**32-place carousel autosampler for an elemental analyzer**

**Who needs it and why**
- Laboratories burn weighed samples in folded tin capsules. Feeding them by hand ties up an operator and lets air into the reactor.

**What it must do**
- Hold 32 places, for capsules up to 9 mm across and 1 g each (32 g a drum).
- On a start signal, deliver one capsule and have the next ready within 10 s.
- Let no room air reach the reactor at any moment.
- Let the operator see into the reactor from the front.
- Let the drum be filled at the balance and carried without losing capsules.
- Bear 12 N resting on the drum. Further drums may be stacked later, with their own adapter.

**What it fits**
- Reactor: 18 mm quartz tube. Connection, common to our other inlets: M27 × 1.5 male, 22 mm socket, top face 17.5 mm above the deck. The fitting ships with the sampler.
- The deck may carry a support but may not be drilled.
- Carrier helium up to 2.5 bar, 140 mL/min; purge helium 100 mL/min; both in 2 mm tube.
- Sampler socket: 12 V, 1 A, start signal. Use at most 5 W. No compressed air.

**Limits**
- 250 × 160 × 130 mm above the deck, without free cable and tubes.
- 2.5 kg.
- Indoor laboratory; deck up to 50 °C.
- A service engineer changes gas seals with hand tools.

**Business**
- 300 a year for five years.
- Cost aim: 450 dollars a unit, built and tested.
- Maker: a laboratory instrument builder with a small machine shop. All tooling together may cost 30,000 dollars; one fitter assembles at a bench.

The designer's answer:

**Keeping air out while something moves**

The hard requirement is the air. A capsule has to pass from an open drum into a reactor under up to 2.5 bar of helium, and at no moment may the two connect. So I need a lock: a chamber that takes the capsule in, is flushed, and only then opens to the reactor.

A rotary valve would do it, but its large sealing face must be lapped and kept loaded. A round piston in a bore seals with ordinary O-rings, and the shop can hone a bore. I take the piston. Its cavity is an 11 mm cross-hole, about 1.8 mL. At 100 mL/min the purge replaces that volume about every 1.1 s.

Three 16 × 2 rings sit on the piston, one on each side of the cavity and one near the nose. A second cross-hole, 8 mm, lies over the reactor while the cavity is loading, so the operator can look down through it.

The rings set the stroke. Each port in the rings' way lies in a shallow scallop with 14° ramps, so that no ring crosses a drilled edge. The rear ring has cleared the inlet's scallop after 8.5 + 6.8 = 15.3 mm. The middle ring reaches the outlet's scallop 15.55 mm before the end of the stroke. Any stroke under 30.9 mm would therefore open a way from the room to the reactor. I choose 35 mm.

**Where the piston runs**

The drum needs 33 holes: 32 for capsules, and one that must stay empty while it is carried. At 10.5 mm each on a 120 mm circle they leave 0.9 mm of metal between neighbours. That makes a 134 mm drum, which fits the 160 mm width.

The obvious layout points the piston at the drum's centre. Its tail reaches 89 mm behind the cavity, so it would run 29 mm past the spindle's axis, right under the spindle. I turn it instead, so that it passes 26.5 mm beside the spindle. That also gives it a lever arm on the drum.

This settles the drum's drive. A second motor needs its own driver, position sensor and leads, which the cost aim does not welcome. Instead, in the last 7 mm of its return, a shoulder on the piston pushes a lever that swings about the spindle. A pawl on the lever moves a 33-tooth wheel on by one tooth. The lever swings 15° for a tooth of 10.9°, so the pawl always drops in behind the next one. A second pawl stops reverse motion, and a ball plunger at 24 mm radius centres each step.

**Force on the piston**

The rings have about 188 mm of sealing line; at 0.25 N/mm that is near 50 N of drag, an estimate to be tested. The plunger presses with up to 13 N on 45° seats: 13 × 24 = 0.31 N m. Pushing the lever with 15 N at about 27 mm gives 0.4 N m. The worst case is thus 65 N.

There is no compressed air, so the drive is electric: a bought 12 V gear motor with encoder, 1 N m at 10 rpm. A crank for 35 mm has a 17.5 mm throw and gives only 57 N at mid-stroke, against 50 N of drag. A rack with a 20-tooth, module 1 pinion gives 100 N all the way. It needs 0.65 N m and moves at 10.5 mm/s, or 3.3 s each way.

The motor is 62 mm long with its encoder, and the teeth sit 20 mm from the gearbox face. Standing upright, it would put the piston's axis 82 mm above the deck instead of 57, and the top of the 114 mm stack at 139 mm. So it lies across, beside the piston, with its pinion underneath. I run the pinion's far end in a sintered bush 18 mm beyond the middle of the teeth, so that the gearbox carries only about half of the tooth force.

**The block and what hangs on it**

The guide block locates everything: bore, ports, window, chassis and drive. In aluminium it weighs about 0.4 kg. In stainless it would be over 1.1 kg and put the sampler above 2.5 kg. At 300 a year it uses 34 m of bar, and an extrusion die is cheap, so the barrelled, grooved sides come with the bar. The shop then mills the ports and seats, hones the bore, hard anodises it and laps it. The piston is turned in 303 stainless and runs on two PTFE bands.

Chassis, motor plate and bearing plate are 3 mm aluminium, laser-cut, with the accurate holes drilled or reamed in jigs. The motor plate is dowelled. The bearing plate floats 0.3 mm and is tightened where the pinion's journal puts it, because two dowelled plates would fight over one shaft. Small round parts are turned. The pawls are hardened 420, since they slide over every tooth.

Housing, motor pan and viewer cover are moulded in PC-ABS. Spread over 1,500 units, the whole tooling budget is 20 dollars a unit, and moulding brings bosses and screw cups with the wall. Bent and painted covers would need hand work each time.

**Standing on a quartz reactor**

The drop tube screws into the block and centres in the reactor fitting with a 22 mm spigot; a captive knurled nut pulls it down. Gas lifts the joint with 0.25 × 380 = 95 N, more than the sampler's 21 N weight, so the nut is needed.

The centre of mass lies about 67 mm from the reactor. Unsupported, that puts 1.4 N m on the joint around the quartz tube. A screw foot on the far side takes about half the weight and needs no hole in the deck.

**A drum that can be carried**

The drum is aluminium, hollowed from below, which removes about 117 g. A polished steel floor plate hangs 0.2 mm under it on the drum's own ring and keeps the capsules in. Off the sampler, a brass pin drops into the plate and locks it. Seating the drum lifts the pin out again. This works only with one place over the drop hole, and that place must stay empty.

The drop path widens from 10.5 mm in the drum through 10.8 and 11 to 11.5 mm. A clear lid covers the holes.

**Wires, tubes, assembly**

One four-core cable enters through a sleeve and is held by a P-clip. Motor and switches have keyed plugs; the drop switch's leads are tied to a post, clear of the pinion. Both helium tubes go to M5 fittings on the block's far side. The controller counts the encoder and halts 0.1 mm short of each stop; two switches check the ends.

The fitter starts with the block, its pins, window and drop tube. The chassis is built up on the bench and screwed on. The piston enters from the front, where a 20° lead-in opens to 21.1 mm for rings that stand at 20.5 mm. Front plate, drive, hub, covers and drum follow.

To change seals, the covers, bearing plate and drive come off, then the front plate, and the piston leaves by the front. Rack and guide slot run out at its tail, so with the drive in place a service run of the motor could push its nose a few millimetres out of the block, to be pulled from there by hand; that routine is still to be written and tried.

**Check against the brief**

The faster motor asked for under cycle time and the reactor fitting's fastening are not yet in the model that follows, and hold up its release.

- Places: met. Of the 33 holes, 32 can be filled at the balance; a drum with 32 holes would carry only 31 capsules. The 33rd place leaves 120 × sin(180°/33) − 10.5 = 0.9 mm between holes.
- Capsules of 9 mm and 1 g: met on size. The drop hole is only 0.15 mm a side wider than the drum's hole, which 0.14° of index error uses up; dropping is to be tested with light capsules.
- 10 s cycle: missed. Travel takes 6.7 s at full speed, and five changes of gas around the next capsule take about 5.5 s more. The gear motor must be a faster one: 70 mm in 10 − 5.5 = 4.5 s takes 15 rpm, and slowing at the stops asks for more. It must still give the 0.65 N m of a stroke, where the present one, geared for 15 rpm, would have only 1 × 10/15 = 0.67 N m; whether it also breaks the seals loose within 5 W is to be tested.
- No air: the ring sequence holds by geometry; leakage at 2.5 bar and the air left after flushing are to be tested. If the gas mixes fully, five changes leave e^-5 = 0.7% of the air, or 0.01 mL a capsule, where the brief allows none. That is a miss: the flush must be longer, which asks for a still faster motor, stronger than the present one, and the buyer has to say what trace the analysis can bear.
- View from the front: met with the piston at either end, by a window, a 45° mirror and an eye hole; in between, the piston blocks it.
- Carrying: met, with the one place empty and the drum kept upright, since lid and lock pin are held by their weight.
- 12 N on the drum: met. With the 25 N washer and the carousel's weight, the thrust shim sees 0.4 MPa. At the worst rim point the load puts 0.87 N m on the reactor joint, or 5 MPa in the drop tube's neck.
- Reactor and gas interfaces: met on size, with M27 × 1.5 male, a 22 mm socket, a top face at 17.5 mm and 10 bar fittings for 2 mm tube. What holds the fitting's plain 44 mm flange to the analyzer is not in the model, though gas around the 18 mm quartz tube lifts fitting and sampler together with 0.25 × 254 = 64 N; a fastening that spares the deck must be settled with the buyer before release. The cable's plug for the sampler socket is still to be chosen. Power: about 4.7 W at the present motor's current limit; with the faster one it is open.
- Size: met, 220 × 142 × 114 mm over viewer and cable sleeve.
- Mass: about 2.1 kg by estimate; to be weighed.
- 50 °C: the seals are fluoroelastomer; motor and board temperature in the closed pan are to be tested.
- Seal change with hand tools: met, though the drive has to come off.
- Cost: not costed. Parts, assembly and testing have yet to be added up against 450 dollars, and three moulds, the die and the jigs against 30,000. One motor, the extruded block and laser-cut plates serve it.

One wear point remains. The pinion lifts the piston's tail with 65 × tan 20° = 24 N, and the bands' play lets it touch the bore's rear mouth. I round that edge to 1 mm and will inspect it after life testing.

design.py (build123d, millimetres) builds the pieces and their assembly, and ends with product, the parts list, where each made piece names the folder of its shop programs. Its other words: bodies: what moves as one, the first standing still; joins: how the copies of a body hold; joints: a tree, each at 0 in the pose drawn; flexible: thin and springy; stops: copies that meet at the end of a range; couples: gears, screws, belts and cables; followers: pushed along until they touch; springs: their two ends; cables: drawn only; order: each copy with the way it comes from, and how far; show: about six seconds of the product at work; stands: false if it is held, hung or bolted down; mounted: what a wall, door or bench holds; pushed: stays until it is moved on; part_of: the larger machine; in_place: wound, tied or threaded where it sits; yearly: how many are made in a year; spec: the ratings, loads, sizes and flows of such a product; drives: what moves each axis; tools: tool points with their payload. Part 1 of 3:

FILE: design.py
"""Carousel autosampler for solid samples: a 32-place drum over a helium-purged slide piston."""
import math

from build123d import *


def polar(radius, angle):
    return radius * math.cos(math.radians(angle)), radius * math.sin(math.radians(angle))


def swung(point, angle):
    c, s = polar(1, angle)
    return point[0] * c - point[1] * s, point[0] * s + point[1] * c


UP = (Align.CENTER, Align.CENTER, Align.MIN)
DOWN = (Align.CENTER, Align.CENTER, Align.MAX)

# ---- Shop standards
EDGE = 0.3  # broken edge and lead-in
PLATE = 3  # chassis and the plates on the block
CLEAR = {2.5: 2.9, 3: 3.4}  # clearance holes
SINK = 6.8  # countersink for ISO 10642 M3
DOWEL, DOWEL_SEAT, DOWEL_SLIP = 3, 2.98, 3.02  # a dowel is pressed to the floor of one piece's hole and slips into the other
DOWEL_SLOT = 4  # the second dowel of a pair lies in a slot, which takes up the error of their pitch
PRESS, PRESS_MILLED = 0.03, 0.05  # interference in reamed seats, and in bored or milled ones
WALL, DRAFT = 2.2, 0.7  # of the mouldings
SLOPE = math.tan(math.radians(DRAFT))

# ---- Sample path; heights are above the analyzer's deck
PLACES = 33  # 32 for capsules, and one that stays empty over the drop hole while the drum is carried
STEP = 360 / PLACES
HOLE_D, HOLE_R = 10.5, 60
INLET_ANGLE = 153.75
INLET_X, AXIS_Y = polar(HOLE_R, INLET_ANGLE)
AXIS_Z = 57
STROKE = 35
REACTOR_X = INLET_X - STROKE
INLET_D, OUTLET_D, SIGHT_D = 11, 11.5, 8

# ---- Piston, measured along it from the middle of its cavity
BORE, PISTON_D = 20, 19.85  # the bore is honed, hard anodised and lapped, which closes it by 0.02
NOSE_END, TAIL_END = -45.5, 89
SEALS, SEAL_ROOT, SEAL_W, SEAL_CORD = (-42.8, -8.5, 8.5), 16.5, 2.7, 2  # rings 16 x 2: stretched 3%, they stay down in their grooves
BANDS, BAND_ROOT, BAND_W, BAND_T = (-20, 14), 17.94, 4.2, 1
CAM_L, CAM_H = 3.1, 1.8  # the tail's chamfer works the switches
TAIL_FLAT = 4
GUIDE_X, GUIDE_W, GUIDE_FLOOR, GUIDE_PIN_L, GUIDE_HEAD = -32, 3.1, 7.6, 6, (5, 2)
GUIDE_START = GUIDE_X - INLET_X + (GUIDE_W - DOWEL) / 2  # the slot's end on the guide pin is the home stop
JET_D, JET_L, JET_BORE, JET_SEAT = 4, 2.5, 1, 6.8
MODULE, PINION_TEETH, BACKLASH = 1, 20, 0.1
PITCH_R = MODULE * PINION_TEETH / 2
RACK_LINE, RACK_START = 7.5, 36
PINION_X, PINION_Z = -6, AXIS_Z - RACK_LINE - PITCH_R
RACK_GAPS = [PINION_X - INLET_X + k * math.pi * MODULE for k in range(-3, 14)]
MOTOR_TURN = math.degrees(STROKE / PITCH_R)

# ---- Guide block; its origin is on the piston's axis, abreast of the spindle
BLOCK_FRONT, BLOCK_REAR = REACTOR_X + NOSE_END, -20
BLOCK_BOTTOM, BLOCK_TOP = -21, 21
BARREL_HALF, BARREL_Z, BARREL_R = 21.5, 4, 80
GROOVES, GROOVE_W, GROOVE_DEEP = (-16.3, -1.2, 15), 1.8, 0.7
STEP_X, STEP_Z, PAD_HALF = -44, 14, 17  # seats of chassis and side plates
LEAD_L, LEAD_ANGLE, LEAD_BLEND = 1.5, 20, 1  # both mouths of the bore: a lead-in to ISO 3601-2 with rounded edges, which ends short of the rings' tracks
PORT_THREAD, PORT_PITCH = 16, 0.75  # drop tube and window ring; both stop two pitches or more short of the tap's tip
PORT_CORE = PORT_THREAD - PORT_PITCH
OUTLET_TAPPED, OUTLET_SEAT, WINDOW_TAPPED, WINDOW_SHOULDER = 7, 8.2, 5.15, 6.3
WINDOW_D, WINDOW_T, WINDOW_POCKET, SEAL_GAP = 12.7, 2, 13, 1.2  # the glass floats between two O-rings, and the ring stops on the block's shoulder
WINDOW_SEAT = WINDOW_SHOULDER + WINDOW_T + SEAL_GAP
CHUTE_D, CHUTE_SPIGOT, CHUTE_SEAT = 16, 14, 5
GAS_PORTS = [(INLET_X, 0, 20.3), (REACTOR_X, -10.7, 18.8)]  # purge and carrier: x, z, spot face
GAS_THREAD, GAS_TAPPED, GAS_DUCT, GAS_SPOT = 5, 6, 1.5, 10
RAMP_ANGLE, RAMP_L, RAMP_R = 14, 1.3, 8  # every port that a seal crosses lies in a shallow scallop, whose ramps ease the ring back in
RAMP_SLOPE = math.tan(math.radians(RAMP_ANGLE))
RAMPS = [(INLET_X, 90, INLET_D), (INLET_X, 0, GAS_DUCT), (REACTOR_X, 90, SIGHT_D), (REACTOR_X, -90, OUTLET_D)]  # x, angle from +y toward +z, port
FRONT_SCREWS = [(0, -15), (0, 15)]
CHASSIS_SCREWS = [(x, y) for x in (-39.5, -24.5) for y in (-13.5, 13.5)]
CHASSIS_DOWELS = [(GUIDE_X, -13.5), (GUIDE_X, 13.5)]
SIDE_SCREWS = [(-37.5, -9), (-26.5, -9)]
SIDE_DOWELS = [(-40, -16), (-24, -16)]  # on the motor's side; the bearing plate finds its place by the pinion's journal
DOWEL_DEEP, M3_TAPPED = 5, 8
COVER_SCREWS, COVER_TAPPED = [(-91.5, -10.5), (-91.5, 10.5)], 6
PIN_R, PIN_L, PIN_DEEP = 78, 28, 7.5  # reference pin of the floor plate
PIN_AT = polar(PIN_R, INLET_ANGLE)
FRONT_W, FRONT_H, VENT_D = 24, 39, 3

# ---- Viewer cover
COVER_T, COVER_END, COVER_REAR, COVER_FLAT, COVER_PROUD = 4.5, 3, -77.5, 13.5, 0.2
RIDGE_R, RIDGE_Z, RIDGE_OUT, COVER_BLEND = 5.3, BLOCK_TOP + 3.6, 2.5, 0.8
MIRROR_D, MIRROR_BACK, MIRROR_LIP = 6, 10, 0.5

# ---- Reactor connection
FLANGE_D, FLANGE_H, FITTING_H = 44, 7, 17.5
REACTOR_THREAD, REACTOR_PITCH, REACTOR_BORE = 27, 1.5, 18.3  # passes the 18 mm quartz reactor tube
NUT_D, NUT_Z, NUT_H, NUT_LIP, KNURL_H = 31, 10, 13, 3, 7
KNURL_TEETH, KNURL_DEEP = 96, 0.25
TUBE_D, COLLAR_D, COLLAR_H = 19, 25.2, 2.5
PILOT_D, PILOT_H, PILOT_PLAY, LAND_EDGE = 22, 2, 0.08, 0.2  # the drop tube's spigot centres it in the deck fitting, on a land 1.2 wide
TUBE_FLATS, TUBE_FLATS_H = 17, 5.5  # for a 17 mm spanner, close under the block
QUARTZ_D, REACTOR_CORD, GLAND = 18, 2, 2.9  # a 45 degree gland squeezes the ring by 15% between quartz tube, spigot and cone

# ---- Chassis and what hangs on it
CHASSIS_Z = AXIS_Z + STEP_Z
CHASSIS_TOP, CHASSIS_R = CHASSIS_Z + PLATE, 61.5
MOTOR_Y, MOTOR_LEAN = AXIS_Y - PAD_HALF - PLATE, 45
MOTOR_D, MOTOR_OFF, MOTOR_RING, MOTOR_BOSS, MOTOR_SHAFT, MOTOR_FLAT = 37, 7, 31, 12, 6, 5.5
MOTOR_GEARS, MOTOR_CAN, MOTOR_CAN_L, MOTOR_SHAFT_L, MOTOR_FLAT_L, MOTOR_BOSS_H = 26.5, 33, 22.7, 21, 12, 6
ENCODER_L, ENCODER_PLUG = 13, (11, 9.5)  # behind the can; its plug: off the middle, and its end
MOTOR_MID, MOTOR_PILOT = polar(MOTOR_OFF, MOTOR_LEAN), MOTOR_BOSS + 0.1
MOTOR_SCREWS = [tuple(m + p for m, p in zip(MOTOR_MID, polar(MOTOR_RING / 2, MOTOR_LEAN + a))) for a in (60, 120, 240, 300)]
PINION_Y, PINION_HUB, PINION_HUB_L, PINION_FACE, PINION_L, PINION_BORE_L, SET_SCREW_AT = 13.5, 16, 8, 10, 34.5, 15.5, 4.5
PINION_BORE, JOURNAL_D, PINION_BUSH = MOTOR_SHAFT + 0.02, 5.97, (6, 10, 6, 14, 2)
LEG_AT, LEG_SIZE, LEG_BOTTOM, LEG_SCREWS = (43, -5), (15, 10), 15, (-4, 4)  # on the line from the reactor through the centre of mass
SHORT_POSTS, LONG_POSTS = [(-27.5, -50), (-53, -14)], [(25, -45), (18, 47.5)]
SHORT_POST, LONG_POST, BOARD_POST, CLIP_POST = 20, 50, 10, 15
CLIP_AT, CLIP_BORE, CLIP_W, CLIP_BAND, CLIP_SCREW, CLIP_END = (46.5, 20), 3, 10, 1.2, 9.5, 14.5  # the supply cable's strain relief
TIE_Z, TIE_BUNDLE = 40, 8  # holds the drop switch's leads to a long post, clear of the pinion
BOARD_T = 1.6
BOARD_Z = CHASSIS_Z - BOARD_POST
BOARD_OUTLINE = [(20, -4), (20, -41), (44, -41), (59, -17), (59, -11), (35, -11), (35, -4)]
BOARD_SCREWS = [(24, -37), (55, -15.5), (24, -8)]
SOCKETS = {"supply": (4, 44.5, -15), "motor": (6, 35.6, -37), "home": (2, 31, -8), "drop": (2, 35, -15)}  # poles, x, y
SOCKET_H, PLUG_H = 6, 2.5
SWITCH_PITCH, SWITCH_T, SWITCH_HINGE, SWITCH_REACH, SWITCH_RISE, SWITCH_ROLLER = 6.5, 5.8, (-5.4, 5.3), 10.8, 3.4, 4.8
SWITCH_FREE, SWITCH_PRESSED = 12.5, 3.5  # the lever's slope; pressed, it is midway between its click and its stop
ROLLER_AT = tuple(h + r for h, r in zip(SWITCH_HINGE, swung((SWITCH_REACH, SWITCH_RISE), SWITCH_PRESSED)))
SWITCH_OFF = PISTON_D / 2 + SWITCH_ROLLER / 2 + ROLLER_AT[1]
HOME_SWITCH = (INLET_X + TAIL_END - CAM_L - 0.5 - ROLLER_AT[0], AXIS_Y - SWITCH_OFF)
DROP_SWITCH = (REACTOR_X + TAIL_END + 2 - ROLLER_AT[0], AXIS_Y + SWITCH_OFF)
SWITCH_HOLES, SWITCH_THREAD, SWITCH_TAPPED = [(-SWITCH_PITCH / 2, 0), (SWITCH_PITCH / 2, 0)], 1.6, 4
MOUNT_L, MOUNT_W, MOUNT_H, MOUNT_HOLES = 24, 8, 10, [(-8.5, 1), (8.5, 1)]  # two countersunk screws locate a mount
SWITCH_FOOT, MOUNT_LIP = 1.5, 1.2  # the case's foot lies against the mount's lip, which sets how far the lever is pressed
SWITCH_SCREWS = [(x + dx, y) for x, y in (HOME_SWITCH, DROP_SWITCH) for dx, dy in SWITCH_HOLES]
MOUNT_SCREWS = [(x + dx, y + side * dy) for (x, y), side in ((HOME_SWITCH, 1), (DROP_SWITCH, -1)) for dx, dy in MOUNT_HOLES]

# ---- Indexer
SPINDLE_D, PIVOT_D, PIVOT_H, SPINDLE_FLANGE, SPINDLE_FLANGE_H = 7.97, 16, 3.2, 21, 4.3
TAIL_D, TAIL_L, TAIL_PLAIN = 5, 10.2, 1.6  # the M5 tails of spindle and check stud, under nylon-insert nuts
SPINDLE_KEY, LEVER_PIN_KEY, CHECK_FLATS = 4, 2.5, 8  # hexagon sockets and spanner flats hold spindle, lever pin and check stud while they are tightened
LEVER_Z, LEVER_SWING = CHASSIS_TOP + 0.1, 15
LEVER_PIN_R, LEVER_PIN_ANGLE, LEVER_PIN_D = 28, 70, 6
LEVER_PIN_AT = polar(LEVER_PIN_R, LEVER_PIN_ANGLE)
LEVER_PIN_L = LEVER_Z - AXIS_Z - TAIL_FLAT - 0.5
SHOULDER = LEVER_PIN_AT[0] - LEVER_PIN_D / 2 - INLET_X  # the piston's face that pushes the lever
WHEEL_Z, WHEEL_T, WHEEL_BORE = 77.6, 4, 24
TIP_R, ROOT_R, TOOTH_LAND, ROOT_FILLET, TOOTH_ANGLE = 30, 26.4, 0.8, 0.8, 60
WHEEL_SCREWS = [polar(17, a) for a in (90, 210, 330)]
WHEEL_DOWEL = polar(17, 270)
DETENT_R, DETENT_D, DETENT_ANGLE = 24, 2.8, 180  # beside the motor, where a driver reaches the plunger
PAWL_T, PAWL_PIVOT_D, PAWL_NOSE_R, PAWL_BOSS = 3, 4, 0.9, 4.2
PAWL_PIVOT = polar(35.5, TOOTH_ANGLE + 26)
PAWL_NOSE = swung((28.2, PAWL_NOSE_R), TOOTH_ANGLE)
PAWL_KNEE, PAWL_KNEE_R = swung((33, 3), TOOTH_ANGLE), 1.8
PAWL_TAIL, PAWL_TAIL_R, PAWL_EYE = polar(35, TOOTH_ANGLE + 39), 2.5, 2
CHECK_TURN, CHECK_LIFT = -12 * STEP + 1.5, 0.95  # the check pawl drops in with a little to spare, and lies on a tooth's back
CHECK_PIVOT = swung(PAWL_PIVOT, CHECK_TURN)
SPRING_D, SPRING_WIRE, SPRING_COILS, SPRING_FREE, SPRING_L, SPRING_ANGLE = 5, 0.5, 20, 18.5, 32, 160
POST_D, POST_NECK, POST_NECK_W = 5, 2, 1
SPRING_HOOK, SPRING_END, SPRING_POST = [tuple(t + p for t, p in zip(PAWL_TAIL, polar(PAWL_EYE / 2 - SPRING_WIRE / 2 + way, SPRING_ANGLE)))
                                        for way in (0, SPRING_L, SPRING_L - (POST_NECK + SPRING_WIRE) / 2)]
SPRING_POSTS = [SPRING_POST, swung(SPRING_POST, CHECK_TURN)]
SPRING_Z = WHEEL_Z + PAWL_T / 2
STUD_SPIGOT, POST_SPIGOT, STUD_COLLAR, CHECK_COLLAR, CLIP_GROOVE, CLIP_T = 4, 3, 7, 9, 3.2, 0.6

# ---- Hub, drum and lid
HUB_D, HUB_TOP, HUB_FLANGE, HUB_SEAT_Z = 35, 106, 46, 88.3
HUB_BUSH, SHIM_T, CIRCLIP_T = (8, 12, 8, 16, 2), 0.5, 0.8
WAVE_D, WAVE_BORE, WAVE_T, WAVE_H = 14, 8.2, 0.15, 0.6  # 1.08 high when free: its 25 N hold the hub down against the detent's 13 N
LOWER_BUSH_Z, UPPER_BUSH_Z = CHASSIS_TOP + SPINDLE_FLANGE_H + SHIM_T + 2, 102
WAVE_Z = UPPER_BUSH_Z + 2 + SHIM_T
CIRCLIP_Z = WAVE_Z + WAVE_H + SHIM_T
KNOB_D, KNOB_H, KNOB_WAIST, KNOB_RIM = 34.3, 8, 33.2, 2.2  # a drum that tilts still lifts off over the rim
KNOB_THREAD, KNOB_PITCH = 24, 1
KEY_ANGLE, KEY_W, KEY_IN, KEY_OUT, KEY_L = -142, 4, 15, 19.7, 15
KEY_PLAY, KEYWAY_R = 0.1, KEY_OUT + 0.5
KEY_SLOT, KEY_FOOT = (6, 1), (5.7, 0.85)  # the key's foot lies in a T-slot, which the knob closes
DRUM_D, DRUM_Z, DRUM_H = 134, 90, 12
ISLAND_R, ISLAND_H, BITE_R, BITE_AT, ISLAND_FILLET = 44.5, 0.8, 22, (56.5, -129), 4
SPIGOT_D, HOLLOW_R, HOLLOW_W, HOLLOW_DEEP, SPOKE_ANGLE = 64, 43, 19, 9, 21
RING_SCREWS = [polar(28, a) for a in (30, 150, 270)]
RING_D, RING_BORE = 70, 46.6
FLOOR_D, FLOOR_T, TAB_W, TAB_R = 135, 1.5, 9, 82.5
FLOOR_Z, FLOOR_CLEAR = HUB_SEAT_Z, 0.3  # the plate lies on the drum's own ring, so the spigot alone sets the 0.2 gap; chute and pegs stand clear below
# The drum's lock: off the sampler a pin drops into the floor plate when place 0, which stays empty, is over the drop hole. Seating the drum lifts it out
LOCK_R, LOCK_ANGLE, LOCK_HOLE, LOCK_BORE = HOLLOW_R, INLET_ANGLE + 7 * STEP, 4.4, 6.2
LOCK_D, LOCK_L, LOCK_NOSE, LOCK_DROP, LOCK_RAMP = 6, 6, 4.1, 2.6, (0.9, 0.6)
RELEASE_D, RELEASE_COLLAR, RELEASE_BELOW = 3.4, 2, 0.15  # the release pin ends just under the plate's top, and the lock pin's ramp rides out
LOCK_AT, RELEASE_AT = polar(LOCK_R, LOCK_ANGLE), polar(LOCK_R, INLET_ANGLE)
LID_D, LID_T, LID_RELIEF_R, LID_RELIEF = 134, 3, 53.5, 1.1

# ---- Housing and motor pan
HOUSING_R, HOUSING_Z, HOUSING_TOP, HOUSING_OPENING = 65.3, 49.5, 85, RING_D + 2
NOSE_ANGLE, NOSE_SPREAD, NOSE_TIP_R = -77.6, 33.5, 13
SLIT_W, SLIT_TOP, SLIT_ANGLES = 2.2, 64.5, (NOSE_ANGLE - 32, NOSE_ANGLE + 32)
PEGS, PEG_D = [polar(65.8, -80.5), polar(60, 35)], 2.4
HOUSING_SCREWS = [polar(51, a) for a in (55, 185, 275)]
CABLE_ANGLE, CABLE_Z, CABLE_D, SLEEVE_D, SLEEVE_L = 11, 54, 3.6, 7, 15
PAN_Z, PAN_TOP, PAN_R, PAN_AT, PAN_FLAT_X, PAN_GAP, PAN_FILLET = LEG_BOTTOM, CHASSIS_Z - SHORT_POST, 61.5, (-1, -0.6), -23, 0.3, 3


# ---------------------------------------------------------------- sketches that several pieces share
def section(points):
    """Half section of a turned piece, as (radius, z)."""
    with BuildSketch(Plane.XZ) as sketch:
        Polygon(*points, align=None)
    return sketch.sketch


def link(a, ra, b, rb):
    """Two circles and the web between their tangents."""
    way, lean = math.degrees(math.atan2(b[1] - a[1], b[0] - a[0])), math.degrees(math.acos((ra - rb) / math.dist(a, b)))
    corners = [tuple(c + p for c, p in zip(at, polar(r, way + side * lean))) for at, r, side in ((a, ra, -1), (b, rb, -1), (b, rb, 1), (a, ra, 1))]
    with BuildSketch() as sketch:
        Polygon(*corners, align=None)
        for at, r in ((a, ra), (b, rb)):
            with Locations(at):
                Circle(r)
    return sketch.sketch


def drafted_hole(d, depth):
    """A cored hole that narrows with depth, from the origin downward."""
    with BuildPart() as pin:
        Cone(d / 2, d / 2 + depth * SLOPE, depth, align=DOWN)
    return pin.part


def dowel_slot(dowels, grow=0.0):
    """At the second of two dowels, pointing at the first."""
    (x0, y0), (x1, y1) = dowels
    with BuildSketch() as sketch, Locations((x1, y1)):
        SlotOverall(DOWEL_SLOT + 2 * grow, DOWEL_SLIP + 2 * grow, rotation=math.degrees(math.atan2(y1 - y0, x1 - x0)))
    return sketch.sketch


def dowel_ways(dowels):
    """A hole and a slot through a plate, each with its lead-in at z = 0."""
    with BuildPart() as ways:
        extrude(dowel_slot(dowels), PLATE)
        extrude(dowel_slot(dowels, EDGE), EDGE, taper=45)
        with Locations(dowels[0]):
            Cylinder(DOWEL_SLIP / 2, PLATE, align=UP)
            Cone(DOWEL_SLIP / 2 + EDGE, DOWEL_SLIP / 2, EDGE, align=UP)
    return ways.part


def nearest(shapes, *points):
    return [min(shapes, key=lambda s: math.dist(tuple(s.center())[: len(p)], p)) for p in points]


def barrel(z):
    """Half width of the block at a height above the piston's axis."""
    return BARREL_HALF - BARREL_R + math.sqrt(BARREL_R**2 - (z - BARREL_Z) ** 2)


def block_section(grooved=True, grow=0.0):
    """The extruded section, as (y, z)."""
    with BuildSketch() as sketch:
        with BuildLine():
            side = ThreePointArc(*[(barrel(z) + grow, z) for z in (BLOCK_BOTTOM, BARREL_Z, BLOCK_TOP)])
            Polyline(side @ 1, (0, BLOCK_TOP), (0, BLOCK_BOTTOM), side @ 0)
        make_face()
        for z in GROOVES if grooved else ():
            lower, upper = z - GROOVE_W / 2, z + GROOVE_W / 2
            Polygon((barrel(z) - GROOVE_DEEP, z), (barrel(lower), lower), (barrel(z) + 1, z), (barrel(upper), upper), align=None, mode=Mode.SUBTRACT)
        mirror(about=Plane.YZ)
    return sketch.sketch


def housing_outline(inset=0.0):
    """A circle with a nose whose flanks are its tangents."""
    tip = HOUSING_R - NOSE_TIP_R
    return link((0, 0), HOUSING_R - inset, polar(tip / math.cos(math.radians(NOSE_SPREAD)), NOSE_ANGLE), NOSE_TIP_R - inset)


# ---------------------------------------------------------------- gas block
def ramp_centre(angle, port):
    """The axis of a port's scallop, as (y, z): its ramps run out RAMP_L beyond the port's edge."""
    return polar(BORE / 2 - RAMP_R + (port / 2 + RAMP_L) * RAMP_SLOPE, angle)


def bore_mouth():
    """Half section of what a lead-in takes from the bore's end, as (depth, radius)."""
    throat, lip = (LEAD_L, BORE / 2), (0, BORE / 2 + LEAD_L * math.tan(math.radians(LEAD_ANGLE)))
    with BuildSketch() as sketch:
        Polygon((-1, 0), (2 * LEAD_L, 0), (2 * LEAD_L, BORE / 2), throat, lip, (0, BORE), (-1, BORE), align=None)
        fillet(nearest(sketch.vertices(), throat), LEAD_BLEND)
        fillet(nearest(sketch.vertices(), lip), EDGE)
    return sketch.sketch


def make_guide_block():
    top, bottom = Plane.XY.offset(BLOCK_TOP), Plane((0, 0, BLOCK_BOTTOM), z_dir=(0, 0, -1), x_dir=(1, 0, 0))
    with BuildPart() as block:
        extrude(Plane.YZ.offset(BLOCK_FRONT) * block_section(), BLOCK_REAR - BLOCK_FRONT, dir=(1, 0, 0))
        with BuildSketch(Plane.YZ.offset(STEP_X)):  # seats of chassis, motor plate and bearing plate
            Rectangle(60, 60)
            with Locations((0, STEP_Z)):
                Rectangle(2 * PAD_HALF, 60, align=(Align.CENTER, Align.MAX), mode=Mode.SUBTRACT)
        extrude(amount=BLOCK_REAR - STEP_X, mode=Mode.SUBTRACT)
        with BuildSketch():  # the piston's bore; the rings go in at the front, and the piston's shank runs out at the rear
            with Locations((BLOCK_FRONT, 0)):
                Rectangle(BLOCK_REAR - BLOCK_FRONT, BORE / 2, align=(Align.MIN, Align.MIN))
                add(bore_mouth())
            with Locations((BLOCK_REAR, 0)):
                add(bore_mouth().mirror(Plane.YZ))
        revolve(axis=Axis.X, mode=Mode.SUBTRACT)
        with Locations(top):
            with Locations((INLET_X, 0)):
                CounterSinkHole(CHUTE_SPIGOT / 2, CHUTE_SPIGOT / 2 + EDGE, CHUTE_SEAT, 90)
                Hole(INLET_D / 2, BLOCK_TOP)
            with Locations((REACTOR_X, 0)):
                CounterBoreHole(PORT_CORE / 2, PORT_THREAD / 2, WINDOW_TAPPED, WINDOW_SHOULDER)
                CounterBoreHole(SIGHT_D / 2, WINDOW_POCKET / 2, WINDOW_SEAT, BLOCK_TOP)
            with Locations(*COVER_SCREWS):
                Hole(1.25, COVER_TAPPED)
            with Locations((PIN_AT[0], PIN_AT[1] - AXIS_Y)):
                Hole(DOWEL_SEAT / 2, PIN_DEEP)
        with Locations(bottom), Locations((REACTOR_X, 0)):
            CounterBoreHole(PORT_CORE / 2, PORT_THREAD / 2, OUTLET_TAPPED, OUTLET_SEAT)
            Hole(OUTLET_D / 2, -BLOCK_BOTTOM)
        with Locations(Plane.XY.offset(STEP_Z)):
            with Locations(*CHASSIS_SCREWS):
                Hole(1.5, M3_TAPPED)
            with Locations(*CHASSIS_DOWELS, (GUIDE_X, 0)):
                Hole(DOWEL_SEAT / 2, DOWEL_DEEP)
        for side in (-1, 1):
            with Locations(*[Plane((x, side * PAD_HALF, z), z_dir=(0, side, 0)) for x, z in SIDE_SCREWS]):
                Hole(1.5, M3_TAPPED)
        with Locations(*[Plane((x, -PAD_HALF, z), z_dir=(0, -1, 0)) for x, z in SIDE_DOWELS]):
            Cylinder(DOWEL_SEAT / 2, DOWEL_DEEP, align=DOWN, mode=Mode.SUBTRACT)
        with Locations(*[Plane((BLOCK_FRONT, y, z), z_dir=(-1, 0, 0)) for y, z in FRONT_SCREWS]):
            Hole(1.5, M3_TAPPED)
        for x, z, face in GAS_PORTS:
            with Locations(Plane((x, face, z), z_dir=(0, 1, 0))):
                Cylinder(GAS_SPOT / 2, 5, align=UP, mode=Mode.SUBTRACT)
                Cylinder(GAS_THREAD / 2, GAS_TAPPED, align=DOWN, mode=Mode.SUBTRACT)
                Cylinder(GAS_DUCT / 2, face, align=DOWN, mode=Mode.SUBTRACT)
        for x, angle, port in RAMPS:
            middle, half = Vector(x, *ramp_centre(angle, port)), port / 2 + 2 * RAMP_L
            with BuildSketch(Plane(middle, x_dir=(1, 0, 0), z_dir=(0, *polar(1, angle - 90)))):
                Polygon((-half, 0), (half, 0), (half, RAMP_R - half * RAMP_SLOPE), (0, RAMP_R), (-half, RAMP_R - half * RAMP_SLOPE), align=None)
            revolve(axis=Axis(middle, (1, 0, 0)), mode=Mode.SUBTRACT)
    return block.part


GUIDE_PIN = [(0, -GUIDE_PIN_L), (DOWEL / 2 - 0.2, -GUIDE_PIN_L), (DOWEL / 2, EDGE - GUIDE_PIN_L), (DOWEL / 2, 0), (GUIDE_HEAD[0] / 2, 0), (GUIDE_HEAD[0] / 2, GUIDE_HEAD[1] - EDGE),
             (GUIDE_HEAD[0] / 2 - EDGE, GUIDE_HEAD[1]), (0, GUIDE_HEAD[1])]


def make_guide_pin():
    with BuildPart() as pin:  # pressed in up to its head
        revolve(section(GUIDE_PIN), Axis.Z)
    return pin.part


PISTON_GROOVES = sorted([(x, SEAL_W, SEAL_ROOT) for x in SEALS] + [(x, BAND_W, BAND_ROOT) for x in BANDS])


def make_piston():
    r = PISTON_D / 2
    with BuildPart() as piston:
        with BuildSketch():
            Polygon((NOSE_END, 0), (TAIL_END, 0), (TAIL_END, r - CAM_H), (TAIL_END - CAM_L, r), (NOSE_END + EDGE, r), (NOSE_END, r - EDGE), align=None)
            for x, width, root in PISTON_GROOVES:
                with Locations((x, root / 2)):
                    Rectangle(width, r, align=(Align.CENTER, Align.MIN), mode=Mode.SUBTRACT)
        revolve(axis=Axis.X)
        Cylinder(INLET_D / 2, BORE, mode=Mode.SUBTRACT)  # capsule cavity
        with Locations((-STROKE, 0)):
            Cylinder(SIGHT_D / 2, BORE, mode=Mode.SUBTRACT)  # lies over the reactor while the cavity is loaded
        with Locations(Plane((0, r, 0), z_dir=(0, 1, 0))):
            CounterBoreHole(GAS_DUCT / 2, JET_D / 2, r - JET_SEAT, r)
        with BuildSketch(Plane.XZ):
            with Locations((SHOULDER, TAIL_FLAT)):
                Rectangle(TAIL_END, r, align=(Align.MIN, Align.MIN))
            with Locations((RACK_START, -RACK_LINE - MODULE)):
                Rectangle(TAIL_END, r, align=(Align.MIN, Align.MAX))
            lean, half = math.tan(math.radians(20)), (math.pi * MODULE / 2 + BACKLASH) / 2
            for x in RACK_GAPS:
                Polygon(*[(x + side * (half - h * lean), h - RACK_LINE) for side, h in ((-1, -MODULE), (1, -MODULE), (1, 1.25 * MODULE), (-1, 1.25 * MODULE))], align=None)
        extrude(amount=r, both=True, mode=Mode.SUBTRACT)
        with BuildSketch(Plane.XY.offset(GUIDE_FLOOR)):
            with Locations(((GUIDE_START + TAIL_END) / 2, 0)):
                SlotCenterToCenter(TAIL_END - GUIDE_START, GUIDE_W)
        extrude(amount=r, mode=Mode.SUBTRACT)
    return piston.part


JET_FIT = JET_D + PRESS_MILLED
JET = [(JET_BORE / 2, 0), (JET_FIT / 2 - EDGE, 0), (JET_FIT / 2, EDGE), (JET_FIT / 2, JET_L), (JET_BORE / 2, JET_L)]


def make_purge_jet():
    with BuildPart() as jet:
        revolve(section(JET), Axis.Z)
    return jet.part


def front_plate_outline():
    with BuildSketch() as sketch:
        RectangleRounded(FRONT_W, FRONT_H, 4)
        Circle(VENT_D / 2, mode=Mode.SUBTRACT)
    return sketch.sketch


def make_front_plate():
    with BuildPart() as plate:
        extrude(front_plate_outline(), PLATE)
        with Locations(Plane.XY.offset(PLATE)), Locations(*FRONT_SCREWS):
            CounterSinkHole(CLEAR[3] / 2, SINK / 2, counter_sink_angle=90)
    return plate.part


TUBE_L = AXIS_Z + BLOCK_BOTTOM - FITTING_H  # collar's face to the shoulder under the block
TUBE_END = TUBE_L + OUTLET_SEAT - SEAL_GAP
TUBE_RELIEF, TUBE_NECK, TUBE_SPIGOT = 1.6, 14.6, 1.2
TUBE_PILOT = [(REACTOR_BORE / 2, -PILOT_H), ((PILOT_D - PILOT_PLAY) / 2 - EDGE, -PILOT_H), ((PILOT_D - PILOT_PLAY) / 2, EDGE - PILOT_H), ((PILOT_D - PILOT_PLAY) / 2, 0)]
TUBE = [(COLLAR_D / 2 - LAND_EDGE, 0), (COLLAR_D / 2, LAND_EDGE), (COLLAR_D / 2, COLLAR_H), (TUBE_D / 2, COLLAR_H), (TUBE_D / 2, TUBE_L), (TUBE_NECK / 2, TUBE_L),
        (TUBE_NECK / 2, TUBE_L + TUBE_RELIEF), (PORT_THREAD / 2, TUBE_L + TUBE_RELIEF), (PORT_THREAD / 2, TUBE_END - TUBE_SPIGOT - 0.7), (TUBE_NECK / 2, TUBE_END - TUBE_SPIGOT),
        (TUBE_NECK / 2, TUBE_END)]
TUBE_BORE = [(OUTLET_D / 2, TUBE_END), (OUTLET_D / 2, 0), (REACTOR_BORE / 2, 0)]  # the quartz tube ends free inside the spigot


def make_drop_tube():
    with BuildPart() as tube:
        revolve(section(TUBE_PILOT + TUBE + TUBE_BORE), Axis.Z)
        with BuildSketch(Plane.XY.offset(TUBE_L)):
            Circle(TUBE_D)
            Rectangle(TUBE_FLATS, 2 * TUBE_D, mode=Mode.SUBTRACT)
        extrude(amount=-TUBE_FLATS_H, mode=Mode.SUBTRACT)
    return tube.part


NUT_ROOM, NUT_RELIEF, NUT_UNDERCUT = NUT_H - NUT_LIP, 2.5, REACTOR_THREAD + 0.3
NUT = [(REACTOR_THREAD / 2, 0), (NUT_D / 2 - 0.6, 0), (NUT_D / 2, 0.6), (NUT_D / 2, KNURL_H - 0.6), (NUT_D / 2 - 0.6, KNURL_H + 0.6), (NUT_D / 2 - 0.6, NUT_H - 1.2), (NUT_D / 2 - 1.8, NUT_H),
       (TUBE_D / 2 + 0.15, NUT_H), (TUBE_D / 2 + 0.15, NUT_ROOM), (NUT_UNDERCUT / 2, NUT_ROOM), (NUT_UNDERCUT / 2, NUT_ROOM - NUT_RELIEF), (REACTOR_THREAD / 2, NUT_ROOM - NUT_RELIEF)]


def make_reactor_nut():
    with BuildPart() as nut:
        revolve(section(NUT), Axis.Z)
        with BuildSketch(), PolarLocations(NUT_D / 2, KNURL_TEETH):  # the lower band's straight knurl
            RegularPolygon(KNURL_DEEP, 4)
        extrude(amount=KNURL_H, mode=Mode.SUBTRACT)
    return nut.part


FITTING_NECK, FITTING_RELIEF = 24.8, 2.5
FITTING = [(REACTOR_BORE / 2, 0), (FLANGE_D / 2, 0), (FLANGE_D / 2, FLANGE_H - 2.5), (FLANGE_D / 2 - 2.5, FLANGE_H), (FITTING_NECK / 2, FLANGE_H), (FITTING_NECK / 2, FLANGE_H + FITTING_RELIEF),
           (REACTOR_THREAD / 2, FLANGE_H + FITTING_RELIEF), (REACTOR_THREAD / 2, FITTING_H - 1), (REACTOR_THREAD / 2 - 1, FITTING_H), (PILOT_D / 2 + LAND_EDGE, FITTING_H),
           (PILOT_D / 2, FITTING_H - LAND_EDGE), *[(d / 2, FITTING_H - PILOT_H - GLAND + (d - QUARTZ_D) / 2) for d in (PILOT_D, REACTOR_BORE)]]


def make_deck_fitting():
    with BuildPart() as fitting:
        revolve(section(FITTING), Axis.Z)
    return fitting.part


CHUTE_H, CHUTE_FIT = FLOOR_Z - FLOOR_CLEAR - AXIS_Z - BLOCK_TOP, CHUTE_SPIGOT + PRESS_MILLED
CHUTE = [(INLET_D / 2, 0.1 - CHUTE_SEAT), (CHUTE_FIT / 2 - EDGE, 0.1 - CHUTE_SEAT), (CHUTE_FIT / 2, 0.6 - CHUTE_SEAT), (CHUTE_FIT / 2, 0), (CHUTE_D / 2, 0),
         (CHUTE_D / 2, CHUTE_H - EDGE), (CHUTE_D / 2 - EDGE, CHUTE_H), (INLET_D / 2, CHUTE_H)]


def make_inlet_chute():
    with BuildPart() as chute:
        revolve(section(CHUTE), Axis.Z)
    return chute.part


WINDOW_RING_H, WINDOW_RING_KEY, RING_NOSE, RING_NOSE_L = WINDOW_SHOULDER - 0.1, 8, 14.9, 2.25
WINDOW_RING = [(0, SEAL_GAP), (WINDOW_POCKET / 2, SEAL_GAP), (WINDOW_POCKET / 2, 0), (RING_NOSE / 2, 0), (RING_NOSE / 2, RING_NOSE_L), (PORT_THREAD / 2, RING_NOSE_L + (PORT_THREAD - RING_NOSE) / 2),
               (PORT_THREAD / 2, WINDOW_RING_H - 0.4), (PORT_THREAD / 2 - 0.4, WINDOW_RING_H), (0, WINDOW_RING_H)]


def make_window_ring():
    with BuildPart() as ring:
        revolve(section(WINDOW_RING), Axis.Z)
        with BuildSketch():
            RegularPolygon(WINDOW_RING_KEY / 2, 6, major_radius=False)  # takes an 8 mm hexagon key
        extrude(amount=WINDOW_RING_H, mode=Mode.SUBTRACT)
    return ring.part


MIRROR_TIP = MIRROR_D / 2 - MIRROR_LIP


def make_mirror():
    with BuildPart() as rod:  # its origin is the middle of the polished face
        with Locations((0, 0, -MIRROR_BACK)):
            Cylinder(MIRROR_D / 2, MIRROR_BACK + MIRROR_TIP, align=UP)
        split(bisect_by=Plane((0, 0, 0), z_dir=(-1, 0, 1)), keep=Keep.BOTTOM)
    return rod.part


COVER_TOP, COVER_EDGE, SIGHT_R = BLOCK_TOP + COVER_T, barrel(BLOCK_TOP) + COVER_PROUD, MIRROR_D / 2 + 0.1
COVER_ROUND = ((COVER_EDGE - COVER_FLAT) ** 2 + COVER_T**2) / (2 * COVER_T)
RIDGE_TOP, PLATE_ROOM = RIDGE_Z + RIDGE_R, PLATE + EDGE


def cap_face(ahead, z):
    """The end cap's faces lean by the draft: (x, z) of one that stands so far ahead of the block."""
    return BLOCK_FRONT - ahead - (BLOCK_TOP - z) * SLOPE, z


def cover_roof(inset=0.0):
    with BuildSketch() as sketch:
        with Locations((0, COVER_TOP - COVER_ROUND)):
            SlotCenterToCenter(2 * COVER_FLAT, 2 * (COVER_ROUND - inset))
        with Locations((0, BLOCK_TOP)):
            Rectangle(4 * COVER_EDGE, 2 * COVER_ROUND, align=(Align.CENTER, Align.MAX), mode=Mode.SUBTRACT)
    return sketch.sketch


def arch(radius, z, foot):
    """A round top on flanks that spread by the draft."""
    spread = radius + (z - foot) * SLOPE * 1.5
    with BuildSketch() as sketch:
        add(link((0, z), radius, (0, foot), spread))
        with Locations((0, foot)):
            Rectangle(3 * spread, 2 * spread, align=(Align.CENTER, Align.MAX), mode=Mode.SUBTRACT)
    return sketch.sketch


def gable(width, top):
    with BuildSketch() as sketch:
        half = width / 2 + (top - BLOCK_BOTTOM) * SLOPE
        Polygon((-half, BLOCK_BOTTOM), (half, BLOCK_BOTTOM), (width / 2, top), (-width / 2, top), align=None)
        fillet(sketch.vertices().group_by(Axis.Y)[-1], top - FRONT_H / 2 + 1)
    return sketch.sketch


def carved(side_view, *end_views):
    """What a view from the side, as (x, z), and a view from the end, as (y, z), have in common."""
    with BuildPart() as part:
        with BuildSketch(Plane.YZ):
            add(end_views)
        extrude(amount=2 * BLOCK_FRONT)
        extrude(section(side_view), 2 * BARREL_HALF, both=True, mode=Mode.INTERSECT)
    return part.part


def viewer_skin():
    over, front = RIDGE_TOP + 1, COVER_END + RIDGE_OUT
    with BuildPart() as skin:
        add(carved([cap_face(COVER_END, over), cap_face(COVER_END, BLOCK_BOTTOM), cap_face(0, BLOCK_BOTTOM), cap_face(0, BLOCK_TOP), (COVER_REAR, BLOCK_TOP), (COVER_REAR - 0.2, over)],
                   cover_roof(), block_section(False, COVER_PROUD)))
        chamfer([e for e in skin.faces().sort_by(Axis.X)[-1].edges() if e.center().Z > BLOCK_TOP + 0.1], COVER_BLEND)
        fillet([e for e in skin.faces().sort_by(Axis.X)[0].edges() if e.center().Z > BLOCK_TOP + 0.1], COVER_BLEND)
        add(carved([cap_face(front, over), cap_face(front, BLOCK_BOTTOM), cap_face(1, BLOCK_BOTTOM), cap_face(1, BLOCK_TOP), (COVER_REAR + 1, BLOCK_TOP), (COVER_REAR + 0.8, over)],
                   arch(RIDGE_R, RIDGE_Z, BLOCK_TOP)))
        fillet(nearest(skin.edges().filter_by(Axis.X), *[((BLOCK_FRONT + COVER_REAR) / 2, side * RIDGE_R, COVER_TOP) for side in (-1, 1)]), COVER_BLEND)  # the ridge blends into the roof
        add(carved([cap_face(front, over), cap_face(front, BLOCK_BOTTOM), cap_face(1, BLOCK_BOTTOM), cap_face(1, over)],
                   gable(FRONT_W + 2 * (EDGE + WALL), FRONT_H / 2 + EDGE + WALL)))  # raised over the front plate
        fillet([e for e in skin.faces().sort_by(Axis.X)[0].edges() if e.center().Z > RIDGE_Z + 1], COVER_BLEND)
    return skin.part


SIGHT_END = cap_face(PLATE_ROOM, RIDGE_Z)[0]
COVER_BORE, COVER_FLOOR = 5, 1.5


def make_viewer_cover():
    with BuildPart() as cover:  # placed like the block
        add(viewer_skin())
        with BuildPart(mode=Mode.SUBTRACT):  # cored from below, beside the ridge
            extrude(Plane.YZ.offset(BLOCK_FRONT) * cover_roof(WALL), COVER_REAR - WALL - BLOCK_FRONT, dir=(1, 0, 0))
            Box(-2 * BLOCK_FRONT, 2 * RIDGE_R, 2 * RIDGE_TOP, mode=Mode.SUBTRACT)
            with Locations(*COVER_SCREWS):
                Cylinder(COVER_BORE / 2 + 1.5, RIDGE_TOP, align=UP, mode=Mode.SUBTRACT)
                Box(WALL, COVER_BORE + 8, RIDGE_TOP, align=UP, mode=Mode.SUBTRACT)
        inner = [cap_face(PLATE_ROOM, RIDGE_TOP), cap_face(PLATE_ROOM, BLOCK_BOTTOM)]
        add(carved([*inner, (REACTOR_X, BLOCK_BOTTOM), (REACTOR_X, RIDGE_TOP)], gable(FRONT_W + 2 * EDGE, FRONT_H / 2 + EDGE)), mode=Mode.SUBTRACT)  # room of the front plate
        seat = REACTOR_X + MIRROR_BACK
        add(carved([*inner, (seat + 0.1, BLOCK_TOP), (seat, RIDGE_TOP)], arch(SIGHT_R, RIDGE_Z, FRONT_H / 2)), mode=Mode.SUBTRACT)  # sight channel and mirror seat
        with Locations(Plane((SIGHT_END + 0.1, 0, RIDGE_Z), z_dir=(-1, 0, 0))):
            Cylinder(SIGHT_R - EDGE, 2 * WALL, align=UP, mode=Mode.SUBTRACT)  # eye hole
        with Locations(Plane.XY.offset(COVER_TOP)), Locations(*COVER_SCREWS):
            add(drafted_hole(COVER_BORE, COVER_T - COVER_FLOOR), mode=Mode.SUBTRACT)
            Hole(CLEAR[2.5] / 2, COVER_T)
    return cover.part


# ---------------------------------------------------------------- drive
def side_plate_point(x, z):
    """From the block's coordinates to a side plate's, whose origin is the pinion's axis."""
    return x - PINION_X, z + AXIS_Z - PINION_Z


SIDE_PLATE_SCREWS = [side_plate_point(*p) for p in SIDE_SCREWS]
SIDE_PLATE_DOWELS = [side_plate_point(*p) for p in SIDE_DOWELS]
SIDE_PLATE_FOOT = side_plate_point(STEP_X + EDGE, BLOCK_BOTTOM)
SIDE_PLATE_H = 18.5


def motor_plate_outline():
    with BuildSketch() as sketch:
        with Locations(SIDE_PLATE_FOOT):
            Rectangle(-SIDE_PLATE_FOOT[0], SIDE_PLATE_H, align=(Align.MIN, Align.MIN))
        with Locations(MOTOR_MID):
            Circle(MOTOR_D / 2 + 1.2)
        fillet(sketch.vertices().filter_by(lambda v: v.X < 0.1), 2)
    return sketch.sketch


def make_motor_plate():
    with BuildPart() as plate:  # the motor seats on top
        extrude(motor_plate_outline(), PLATE)
        with Locations(Plane.XY.offset(PLATE)):
            CounterSinkHole(MOTOR_PILOT / 2, MOTOR_PILOT / 2 + EDGE, counter_sink_angle=90)  # centres the gearbox's boss
            with Locations(*MOTOR_SCREWS, *SIDE_PLATE_SCREWS):
                Hole(CLEAR[3] / 2)
        add(dowel_ways(SIDE_PLATE_DOWELS), mode=Mode.SUBTRACT)
    return plate.part


BEARING_BOSS_R, BEARING_CLEAR = 10, 3.6


def bearing_plate_outline():
    """Seen from outside, so the block lies toward +x."""
    end, bottom, top = -SIDE_PLATE_FOOT[0], SIDE_PLATE_FOOT[1], SIDE_PLATE_FOOT[1] + SIDE_PLATE_H
    with BuildSketch() as sketch:
        Polygon((0, bottom), (end, bottom), (end, top), (PINION_X - BLOCK_REAR, top), polar(BEARING_BOSS_R, 113), align=None)
        Circle(BEARING_BOSS_R)
        fillet(sketch.vertices().filter_by(lambda v: v.X > 0 and abs(v.Y) > 1), 2)
    return sketch.sketch


BEARING_PLATE_SCREWS = [(-x, y) for x, y in SIDE_PLATE_SCREWS]


def make_bearing_plate():
    with BuildPart() as plate:
        extrude(bearing_plate_outline(), PLATE, dir=(0, 0, 1))
        with Locations(Plane((0, 0, 0), z_dir=(0, 0, -1))):
            CounterSinkHole(PINION_BUSH[1] / 2, PINION_BUSH[1] / 2 + EDGE, counter_sink_angle=90)
        with Locations(*BEARING_PLATE_SCREWS):
            Hole(BEARING_CLEAR / 2)  # the plate floats 0.3 each way, and is tightened where the journal has put it
    return plate.part


PINION_TIP, PINION_BACK = PITCH_R + MODULE, PINION_HUB_L + PINION_FACE
PINION = [(0, 0), (PINION_HUB / 2 - EDGE, 0), (PINION_HUB / 2, EDGE), (PINION_HUB / 2, PINION_HUB_L), (PINION_TIP, PINION_HUB_L), (PINION_TIP, PINION_BACK), (JOURNAL_D / 2, PINION_BACK),
          (JOURNAL_D / 2, PINION_L - 0.5), (JOURNAL_D / 2 - 0.5, PINION_L), (0, PINION_L)]


def pinion_gap():
    """One involute tooth space, on +x."""
    base, root = PITCH_R * math.cos(math.radians(20)), PITCH_R - 1.25 * MODULE
    involute = lambda r: math.degrees(math.sqrt((r / base) ** 2 - 1) - math.acos(base / r))
    half = 90 / PINION_TEETH - involute(PITCH_R)
    radii = [base + (PINION_TIP + 0.2 - base) * (k / 5) ** 1.5 for k in range(6)]
    with BuildSketch() as sketch:
        with BuildLine():
            flanks = [Spline(*[polar(r, side * (half + involute(r))) for r in radii]) for side in (-1, 1)]
            Polyline(flanks[0] @ 0, polar(root, -half), polar(root, half), flanks[1] @ 0)
            Line(flanks[0] @ 1, flanks[1] @ 1)
        make_face()
    return sketch.sketch

def make_pinion():
    gap = pinion_gap()
    with BuildPart() as pinion:
        revolve(section(PINION), Axis.Z)
        with BuildSketch(Plane.XY.offset(PINION_HUB_L)):
            with PolarLocations(0, PINION_TEETH, 180 / PINION_TEETH):
                add(gap)
        extrude(amount=PINION_FACE, mode=Mode.SUBTRACT)
        with Locations(Plane((0, 0, 0), z_dir=(0, 0, -1))):
            CounterSinkHole(PINION_BORE / 2, PINION_BORE / 2 + EDGE, PINION_BORE_L, 90)
        with Locations(Plane((0, 0, SET_SCREW_AT), z_dir=(-1, 0, 0))):
            Cylinder(2, PINION_HUB, align=UP, mode=Mode.SUBTRACT)
    return pinion.part


# ---------------------------------------------------------------- chassis and indexer
def on_chassis(points):
    return [(x, y + AXIS_Y) for x, y in points]


LEG_HOLES = [(LEG_AT[0] + x, LEG_AT[1]) for x in LEG_SCREWS]
CHASSIS_M3 = SHORT_POSTS + LONG_POSTS + BOARD_SCREWS + HOUSING_SCREWS + [CLIP_AT]
TAIL_HOLES, TAIL_CLEAR = [(0, 0), CHECK_PIVOT], TAIL_D + 0.1
DETENT_AT, GUIDE_AT, GUIDE_CLEAR = polar(DETENT_R, DETENT_ANGLE), (GUIDE_X, AXIS_Y), GUIDE_HEAD[0] + 1


def chassis_outline():
    with BuildSketch() as sketch:
        Circle(CHASSIS_R)
        with Locations((STEP_X + EDGE, AXIS_Y - BARREL_HALF - 0.5)):
            Rectangle(CHASSIS_R, CHASSIS_R, align=(Align.MAX, Align.MIN), mode=Mode.SUBTRACT)
        fillet(sketch.vertices(), 1.5)
        slack = math.degrees(0.2 / LEVER_PIN_R)  # the slot's far end is the lever's back stop
        with BuildLine(mode=Mode.PRIVATE):
            way = CenterArc((0, 0), LEVER_PIN_R, LEVER_PIN_ANGLE - 2, LEVER_SWING + 2 - slack)
        SlotArc(way, LEVER_PIN_D + 0.4, mode=Mode.SUBTRACT)
    return sketch.sketch


def make_chassis():
    with BuildPart() as chassis:
        extrude(chassis_outline(), PLATE)
        with Locations(Plane.XY.offset(PLATE)):
            with Locations(*LEG_HOLES, *MOUNT_SCREWS):
                CounterSinkHole(CLEAR[3] / 2, SINK / 2, counter_sink_angle=90)
            for d, places in ((CLEAR[3], on_chassis(CHASSIS_SCREWS)), (GUIDE_CLEAR, [GUIDE_AT]), (TAIL_CLEAR, TAIL_HOLES), (POST_SPIGOT, [*SPRING_POSTS, RELEASE_AT]), (3, CHASSIS_M3),
                              (BALL_PLUNGER_D, [DETENT_AT])):
                with Locations(*places):
                    Hole(d / 2)
        add(dowel_ways(on_chassis(CHASSIS_DOWELS)), mode=Mode.SUBTRACT)
    return chassis.part


LEG_H, LEG_TAPPED = CHASSIS_Z - LEG_BOTTOM, 18


def make_leg():
    with BuildPart() as leg:
        Box(*LEG_SIZE, LEG_H, align=UP)
        Cylinder(FOOT_D / 2, LEG_TAPPED, align=UP, mode=Mode.SUBTRACT)
        with Locations(*[(x, 0, LEG_H) for x in LEG_SCREWS]):
            Hole(1.5, M3_TAPPED)
    return leg.part


def make_switch_mount():
    with BuildPart() as mount:  # the switch seats on its underside
        Box(MOUNT_L, MOUNT_W, MOUNT_H, align=UP)
        with Locations((0, -SWITCH_FOOT)):
            Box(MOUNT_L, MOUNT_W / 2 - SWITCH_FOOT, MOUNT_LIP, align=(Align.CENTER, Align.MAX, Align.MAX))
        with Locations(*SWITCH_HOLES):
            Cylinder(SWITCH_THREAD / 2, SWITCH_TAPPED, align=UP, mode=Mode.SUBTRACT)
        with Locations(*MOUNT_HOLES):
            Hole(1.5)
    return mount.part


TAIL = [(0, -TAIL_L), (TAIL_D / 2 - 0.5, -TAIL_L), (TAIL_D / 2, 0.5 - TAIL_L), (TAIL_D / 2, 0)]
SPINDLE_TOP, SPINDLE_GROOVE = CIRCLIP_Z - CHASSIS_TOP + 2.5, (7.6, CIRCLIP_Z - CHASSIS_TOP - 0.1, 0.9)
SOCKET_DRILLED = SPINDLE_KEY + 1  # room for the broach's chips
SPINDLE = [*TAIL, (PIVOT_D / 2 - 0.03 - EDGE, 0), (PIVOT_D / 2 - 0.03, EDGE),
           (PIVOT_D / 2 - 0.03, PIVOT_H), (SPINDLE_FLANGE / 2, PIVOT_H), (SPINDLE_FLANGE / 2, SPINDLE_FLANGE_H), (SPINDLE_D / 2, SPINDLE_FLANGE_H), (SPINDLE_D / 2, SPINDLE_TOP - 0.6),
           (SPINDLE_D / 2 - 0.6, SPINDLE_TOP), (0, SPINDLE_TOP)]


def make_spindle():
    root, z, width = SPINDLE_GROOVE
    with BuildPart() as spindle:
        revolve(section(SPINDLE), Axis.Z)
        revolve(section([(root / 2, z), (SPINDLE_D, z), (SPINDLE_D, z + width), (root / 2, z + width)]), Axis.Z, mode=Mode.SUBTRACT)  # DIN 471 groove
        with BuildSketch(Plane.XY.offset(SPINDLE_TOP)):
            RegularPolygon(SPINDLE_KEY / 2, 6, major_radius=False)
        extrude(amount=-SPINDLE_KEY, mode=Mode.SUBTRACT)
        with Locations((0, 0, SPINDLE_TOP)):
            Hole(SPINDLE_KEY / 2, SOCKET_DRILLED)
    return spindle.part


def lever_outline():
    with BuildSketch() as sketch:
        add(link((0, 0), 12, PAWL_PIVOT, 4.5))
        add(link((0, 0), 12, LEVER_PIN_AT, 5.5))
        add(link(LEVER_PIN_AT, 5.5, PAWL_PIVOT, 4.5))
    return sketch.sketch


def make_index_lever():
    with BuildPart() as lever:
        extrude(lever_outline(), PLATE)
        with Locations(Plane.XY.offset(PLATE)):
            CounterSinkHole(PIVOT_D / 2, PIVOT_D / 2 + EDGE, counter_sink_angle=90)
            with Locations(PAWL_PIVOT):
                Hole(STUD_SPIGOT / 2)
            with Locations(LEVER_PIN_AT):
                CounterSinkHole(CLEAR[3] / 2, SINK / 2, counter_sink_angle=90)
    return lever.part


LEVER_PIN = [(0, -LEVER_PIN_L), (LEVER_PIN_D / 2 - EDGE, -LEVER_PIN_L), (LEVER_PIN_D / 2, EDGE - LEVER_PIN_L), (LEVER_PIN_D / 2, 0), (0, 0)]
LEVER_PIN_TAPPED = 6


def make_lever_pin():
    with BuildPart() as pin:
        revolve(section(LEVER_PIN), Axis.Z)
        CounterBoreHole(LEVER_PIN_KEY / 2, 1.5, LEVER_PIN_TAPPED)
        with BuildSketch(Plane.XY.offset(-LEVER_PIN_L)):
            RegularPolygon(LEVER_PIN_KEY / 2, 6, major_radius=False)
        extrude(amount=LEVER_PIN_KEY, mode=Mode.SUBTRACT)
    return pin.part


def from_pivot(point):
    return point[0] - PAWL_PIVOT[0], point[1] - PAWL_PIVOT[1]


def pawl_outline():
    nose, knee, tail = map(from_pivot, (PAWL_NOSE, PAWL_KNEE, PAWL_TAIL))
    with BuildSketch() as sketch:
        add(link(nose, PAWL_NOSE_R, knee, PAWL_KNEE_R))
        add(link(knee, PAWL_KNEE_R, (0, 0), PAWL_BOSS))
        add(link((0, 0), PAWL_BOSS, tail, PAWL_TAIL_R))
        throat = tuple(k + p for k, p in zip(knee, polar(PAWL_KNEE_R, TOOTH_ANGLE + 135)))
        fillet(nearest(sketch.vertices(), throat), 1.6)
    return sketch.sketch


def make_pawl():
    with BuildPart() as pawl:
        extrude(pawl_outline(), PAWL_T)
        Hole(PAWL_PIVOT_D / 2)
        with Locations(from_pivot(PAWL_TAIL)):
            Hole(PAWL_EYE / 2)  # takes the spring's hook
    return pawl.part


def spigot(d):
    """The end of a pin that is pressed into a plate."""
    r = (d + PRESS) / 2
    return [(0, 0.2 - PLATE), (r - 0.2, 0.2 - PLATE), (r, 0.55 - PLATE), (r, 0)]


def pivot_head(d, collar):
    """A collar that holds a pawl so far above its plate, and the pawl's journal."""
    journal, top = PAWL_PIVOT_D / 2 - 0.03, collar + PAWL_T + 1.6
    return [(d / 2, 0), (d / 2, collar), (journal, collar), (journal, top - 0.2), (journal - 0.2, top), (0, top)]


PAWL_STUD_COLLAR, CHECK_STUD_COLLAR = WHEEL_Z - LEVER_Z - PLATE, WHEEL_Z - CHASSIS_TOP
PAWL_STUD = spigot(STUD_SPIGOT) + pivot_head(STUD_COLLAR, PAWL_STUD_COLLAR)
CHECK_STUD = TAIL + pivot_head(CHECK_COLLAR, CHECK_STUD_COLLAR)  # bolted, as it bears a hand that forces the drum backward
CLIP_ABOVE = PAWL_T + 0.15


def clip_groove(collar):
    return collar + CLIP_ABOVE, collar + CLIP_ABOVE + CLIP_T + 0.05


def stud(profile, collar):
    lower, upper = clip_groove(collar)
    with BuildPart() as pivot:
        revolve(section(profile), Axis.Z)
        revolve(section([(CLIP_GROOVE / 2, lower), (STUD_COLLAR, lower), (STUD_COLLAR, upper), (CLIP_GROOVE / 2, upper)]), Axis.Z, mode=Mode.SUBTRACT)  # DIN 6799 groove
    return pivot.part


def make_pawl_stud():
    return stud(PAWL_STUD, PAWL_STUD_COLLAR)


def make_check_stud():
    with BuildPart() as pivot:
        add(stud(CHECK_STUD, CHECK_STUD_COLLAR))
        Box(CHECK_FLATS, CHECK_COLLAR + 1, 4 * TAIL_L, mode=Mode.INTERSECT)
    return pivot.part


POST_GROOVE_Z = SPRING_Z - CHASSIS_TOP - POST_NECK_W / 2
POST_H = POST_GROOVE_Z + POST_NECK_W + 1.2
POST = spigot(POST_SPIGOT) + [(POST_D / 2, 0), (POST_D / 2, POST_H - 0.2), (POST_D / 2 - 0.2, POST_H), (0, POST_H)]


def make_spring_post():
    z = POST_GROOVE_Z
    with BuildPart() as post:
        revolve(section(POST), Axis.Z)
        revolve(section([(POST_NECK / 2, z), (POST_D, z), (POST_D, z + POST_NECK_W), (POST_NECK / 2, z + POST_NECK_W)]), Axis.Z, mode=Mode.SUBTRACT)  # the hook's groove
    return post.part


RELEASE_H = FLOOR_Z + FLOOR_T - RELEASE_BELOW - CHASSIS_TOP
RELEASE_PIN = spigot(POST_SPIGOT) + [(POST_D / 2, 0), (POST_D / 2, RELEASE_COLLAR), (RELEASE_D / 2, RELEASE_COLLAR), (RELEASE_D / 2, RELEASE_H - 0.4), (RELEASE_D / 2 - 0.4, RELEASE_H), (0, RELEASE_H)]


def make_release_pin():
    with BuildPart() as pin:
        revolve(section(RELEASE_PIN), Axis.Z)
    return pin.part


def make_pawl_spring():
    with BuildPart() as spring:
        Cylinder(SPRING_D / 2, SPRING_L, align=UP)
        Hole(SPRING_D / 2 - SPRING_WIRE)
    return spring.part


def ratchet_outline():
    """Each tooth has a radial face for the pawl, a land, and a back that slopes to the next root."""
    corners = [polar(r, TOOTH_ANGLE + k * STEP + a) for k in range(PLACES) for r, a in ((TIP_R, -TOOTH_LAND), (TIP_R, 0), (ROOT_R, 0))]
    with BuildSketch() as sketch:
        Polygon(*corners, align=None)
        fillet(sketch.vertices().filter_by(lambda v: math.hypot(v.X, v.Y) < ROOT_R + 0.1), ROOT_FILLET)
    return sketch.sketch


DETENTS = [polar(DETENT_R, DETENT_ANGLE + k * STEP) for k in range(PLACES)]
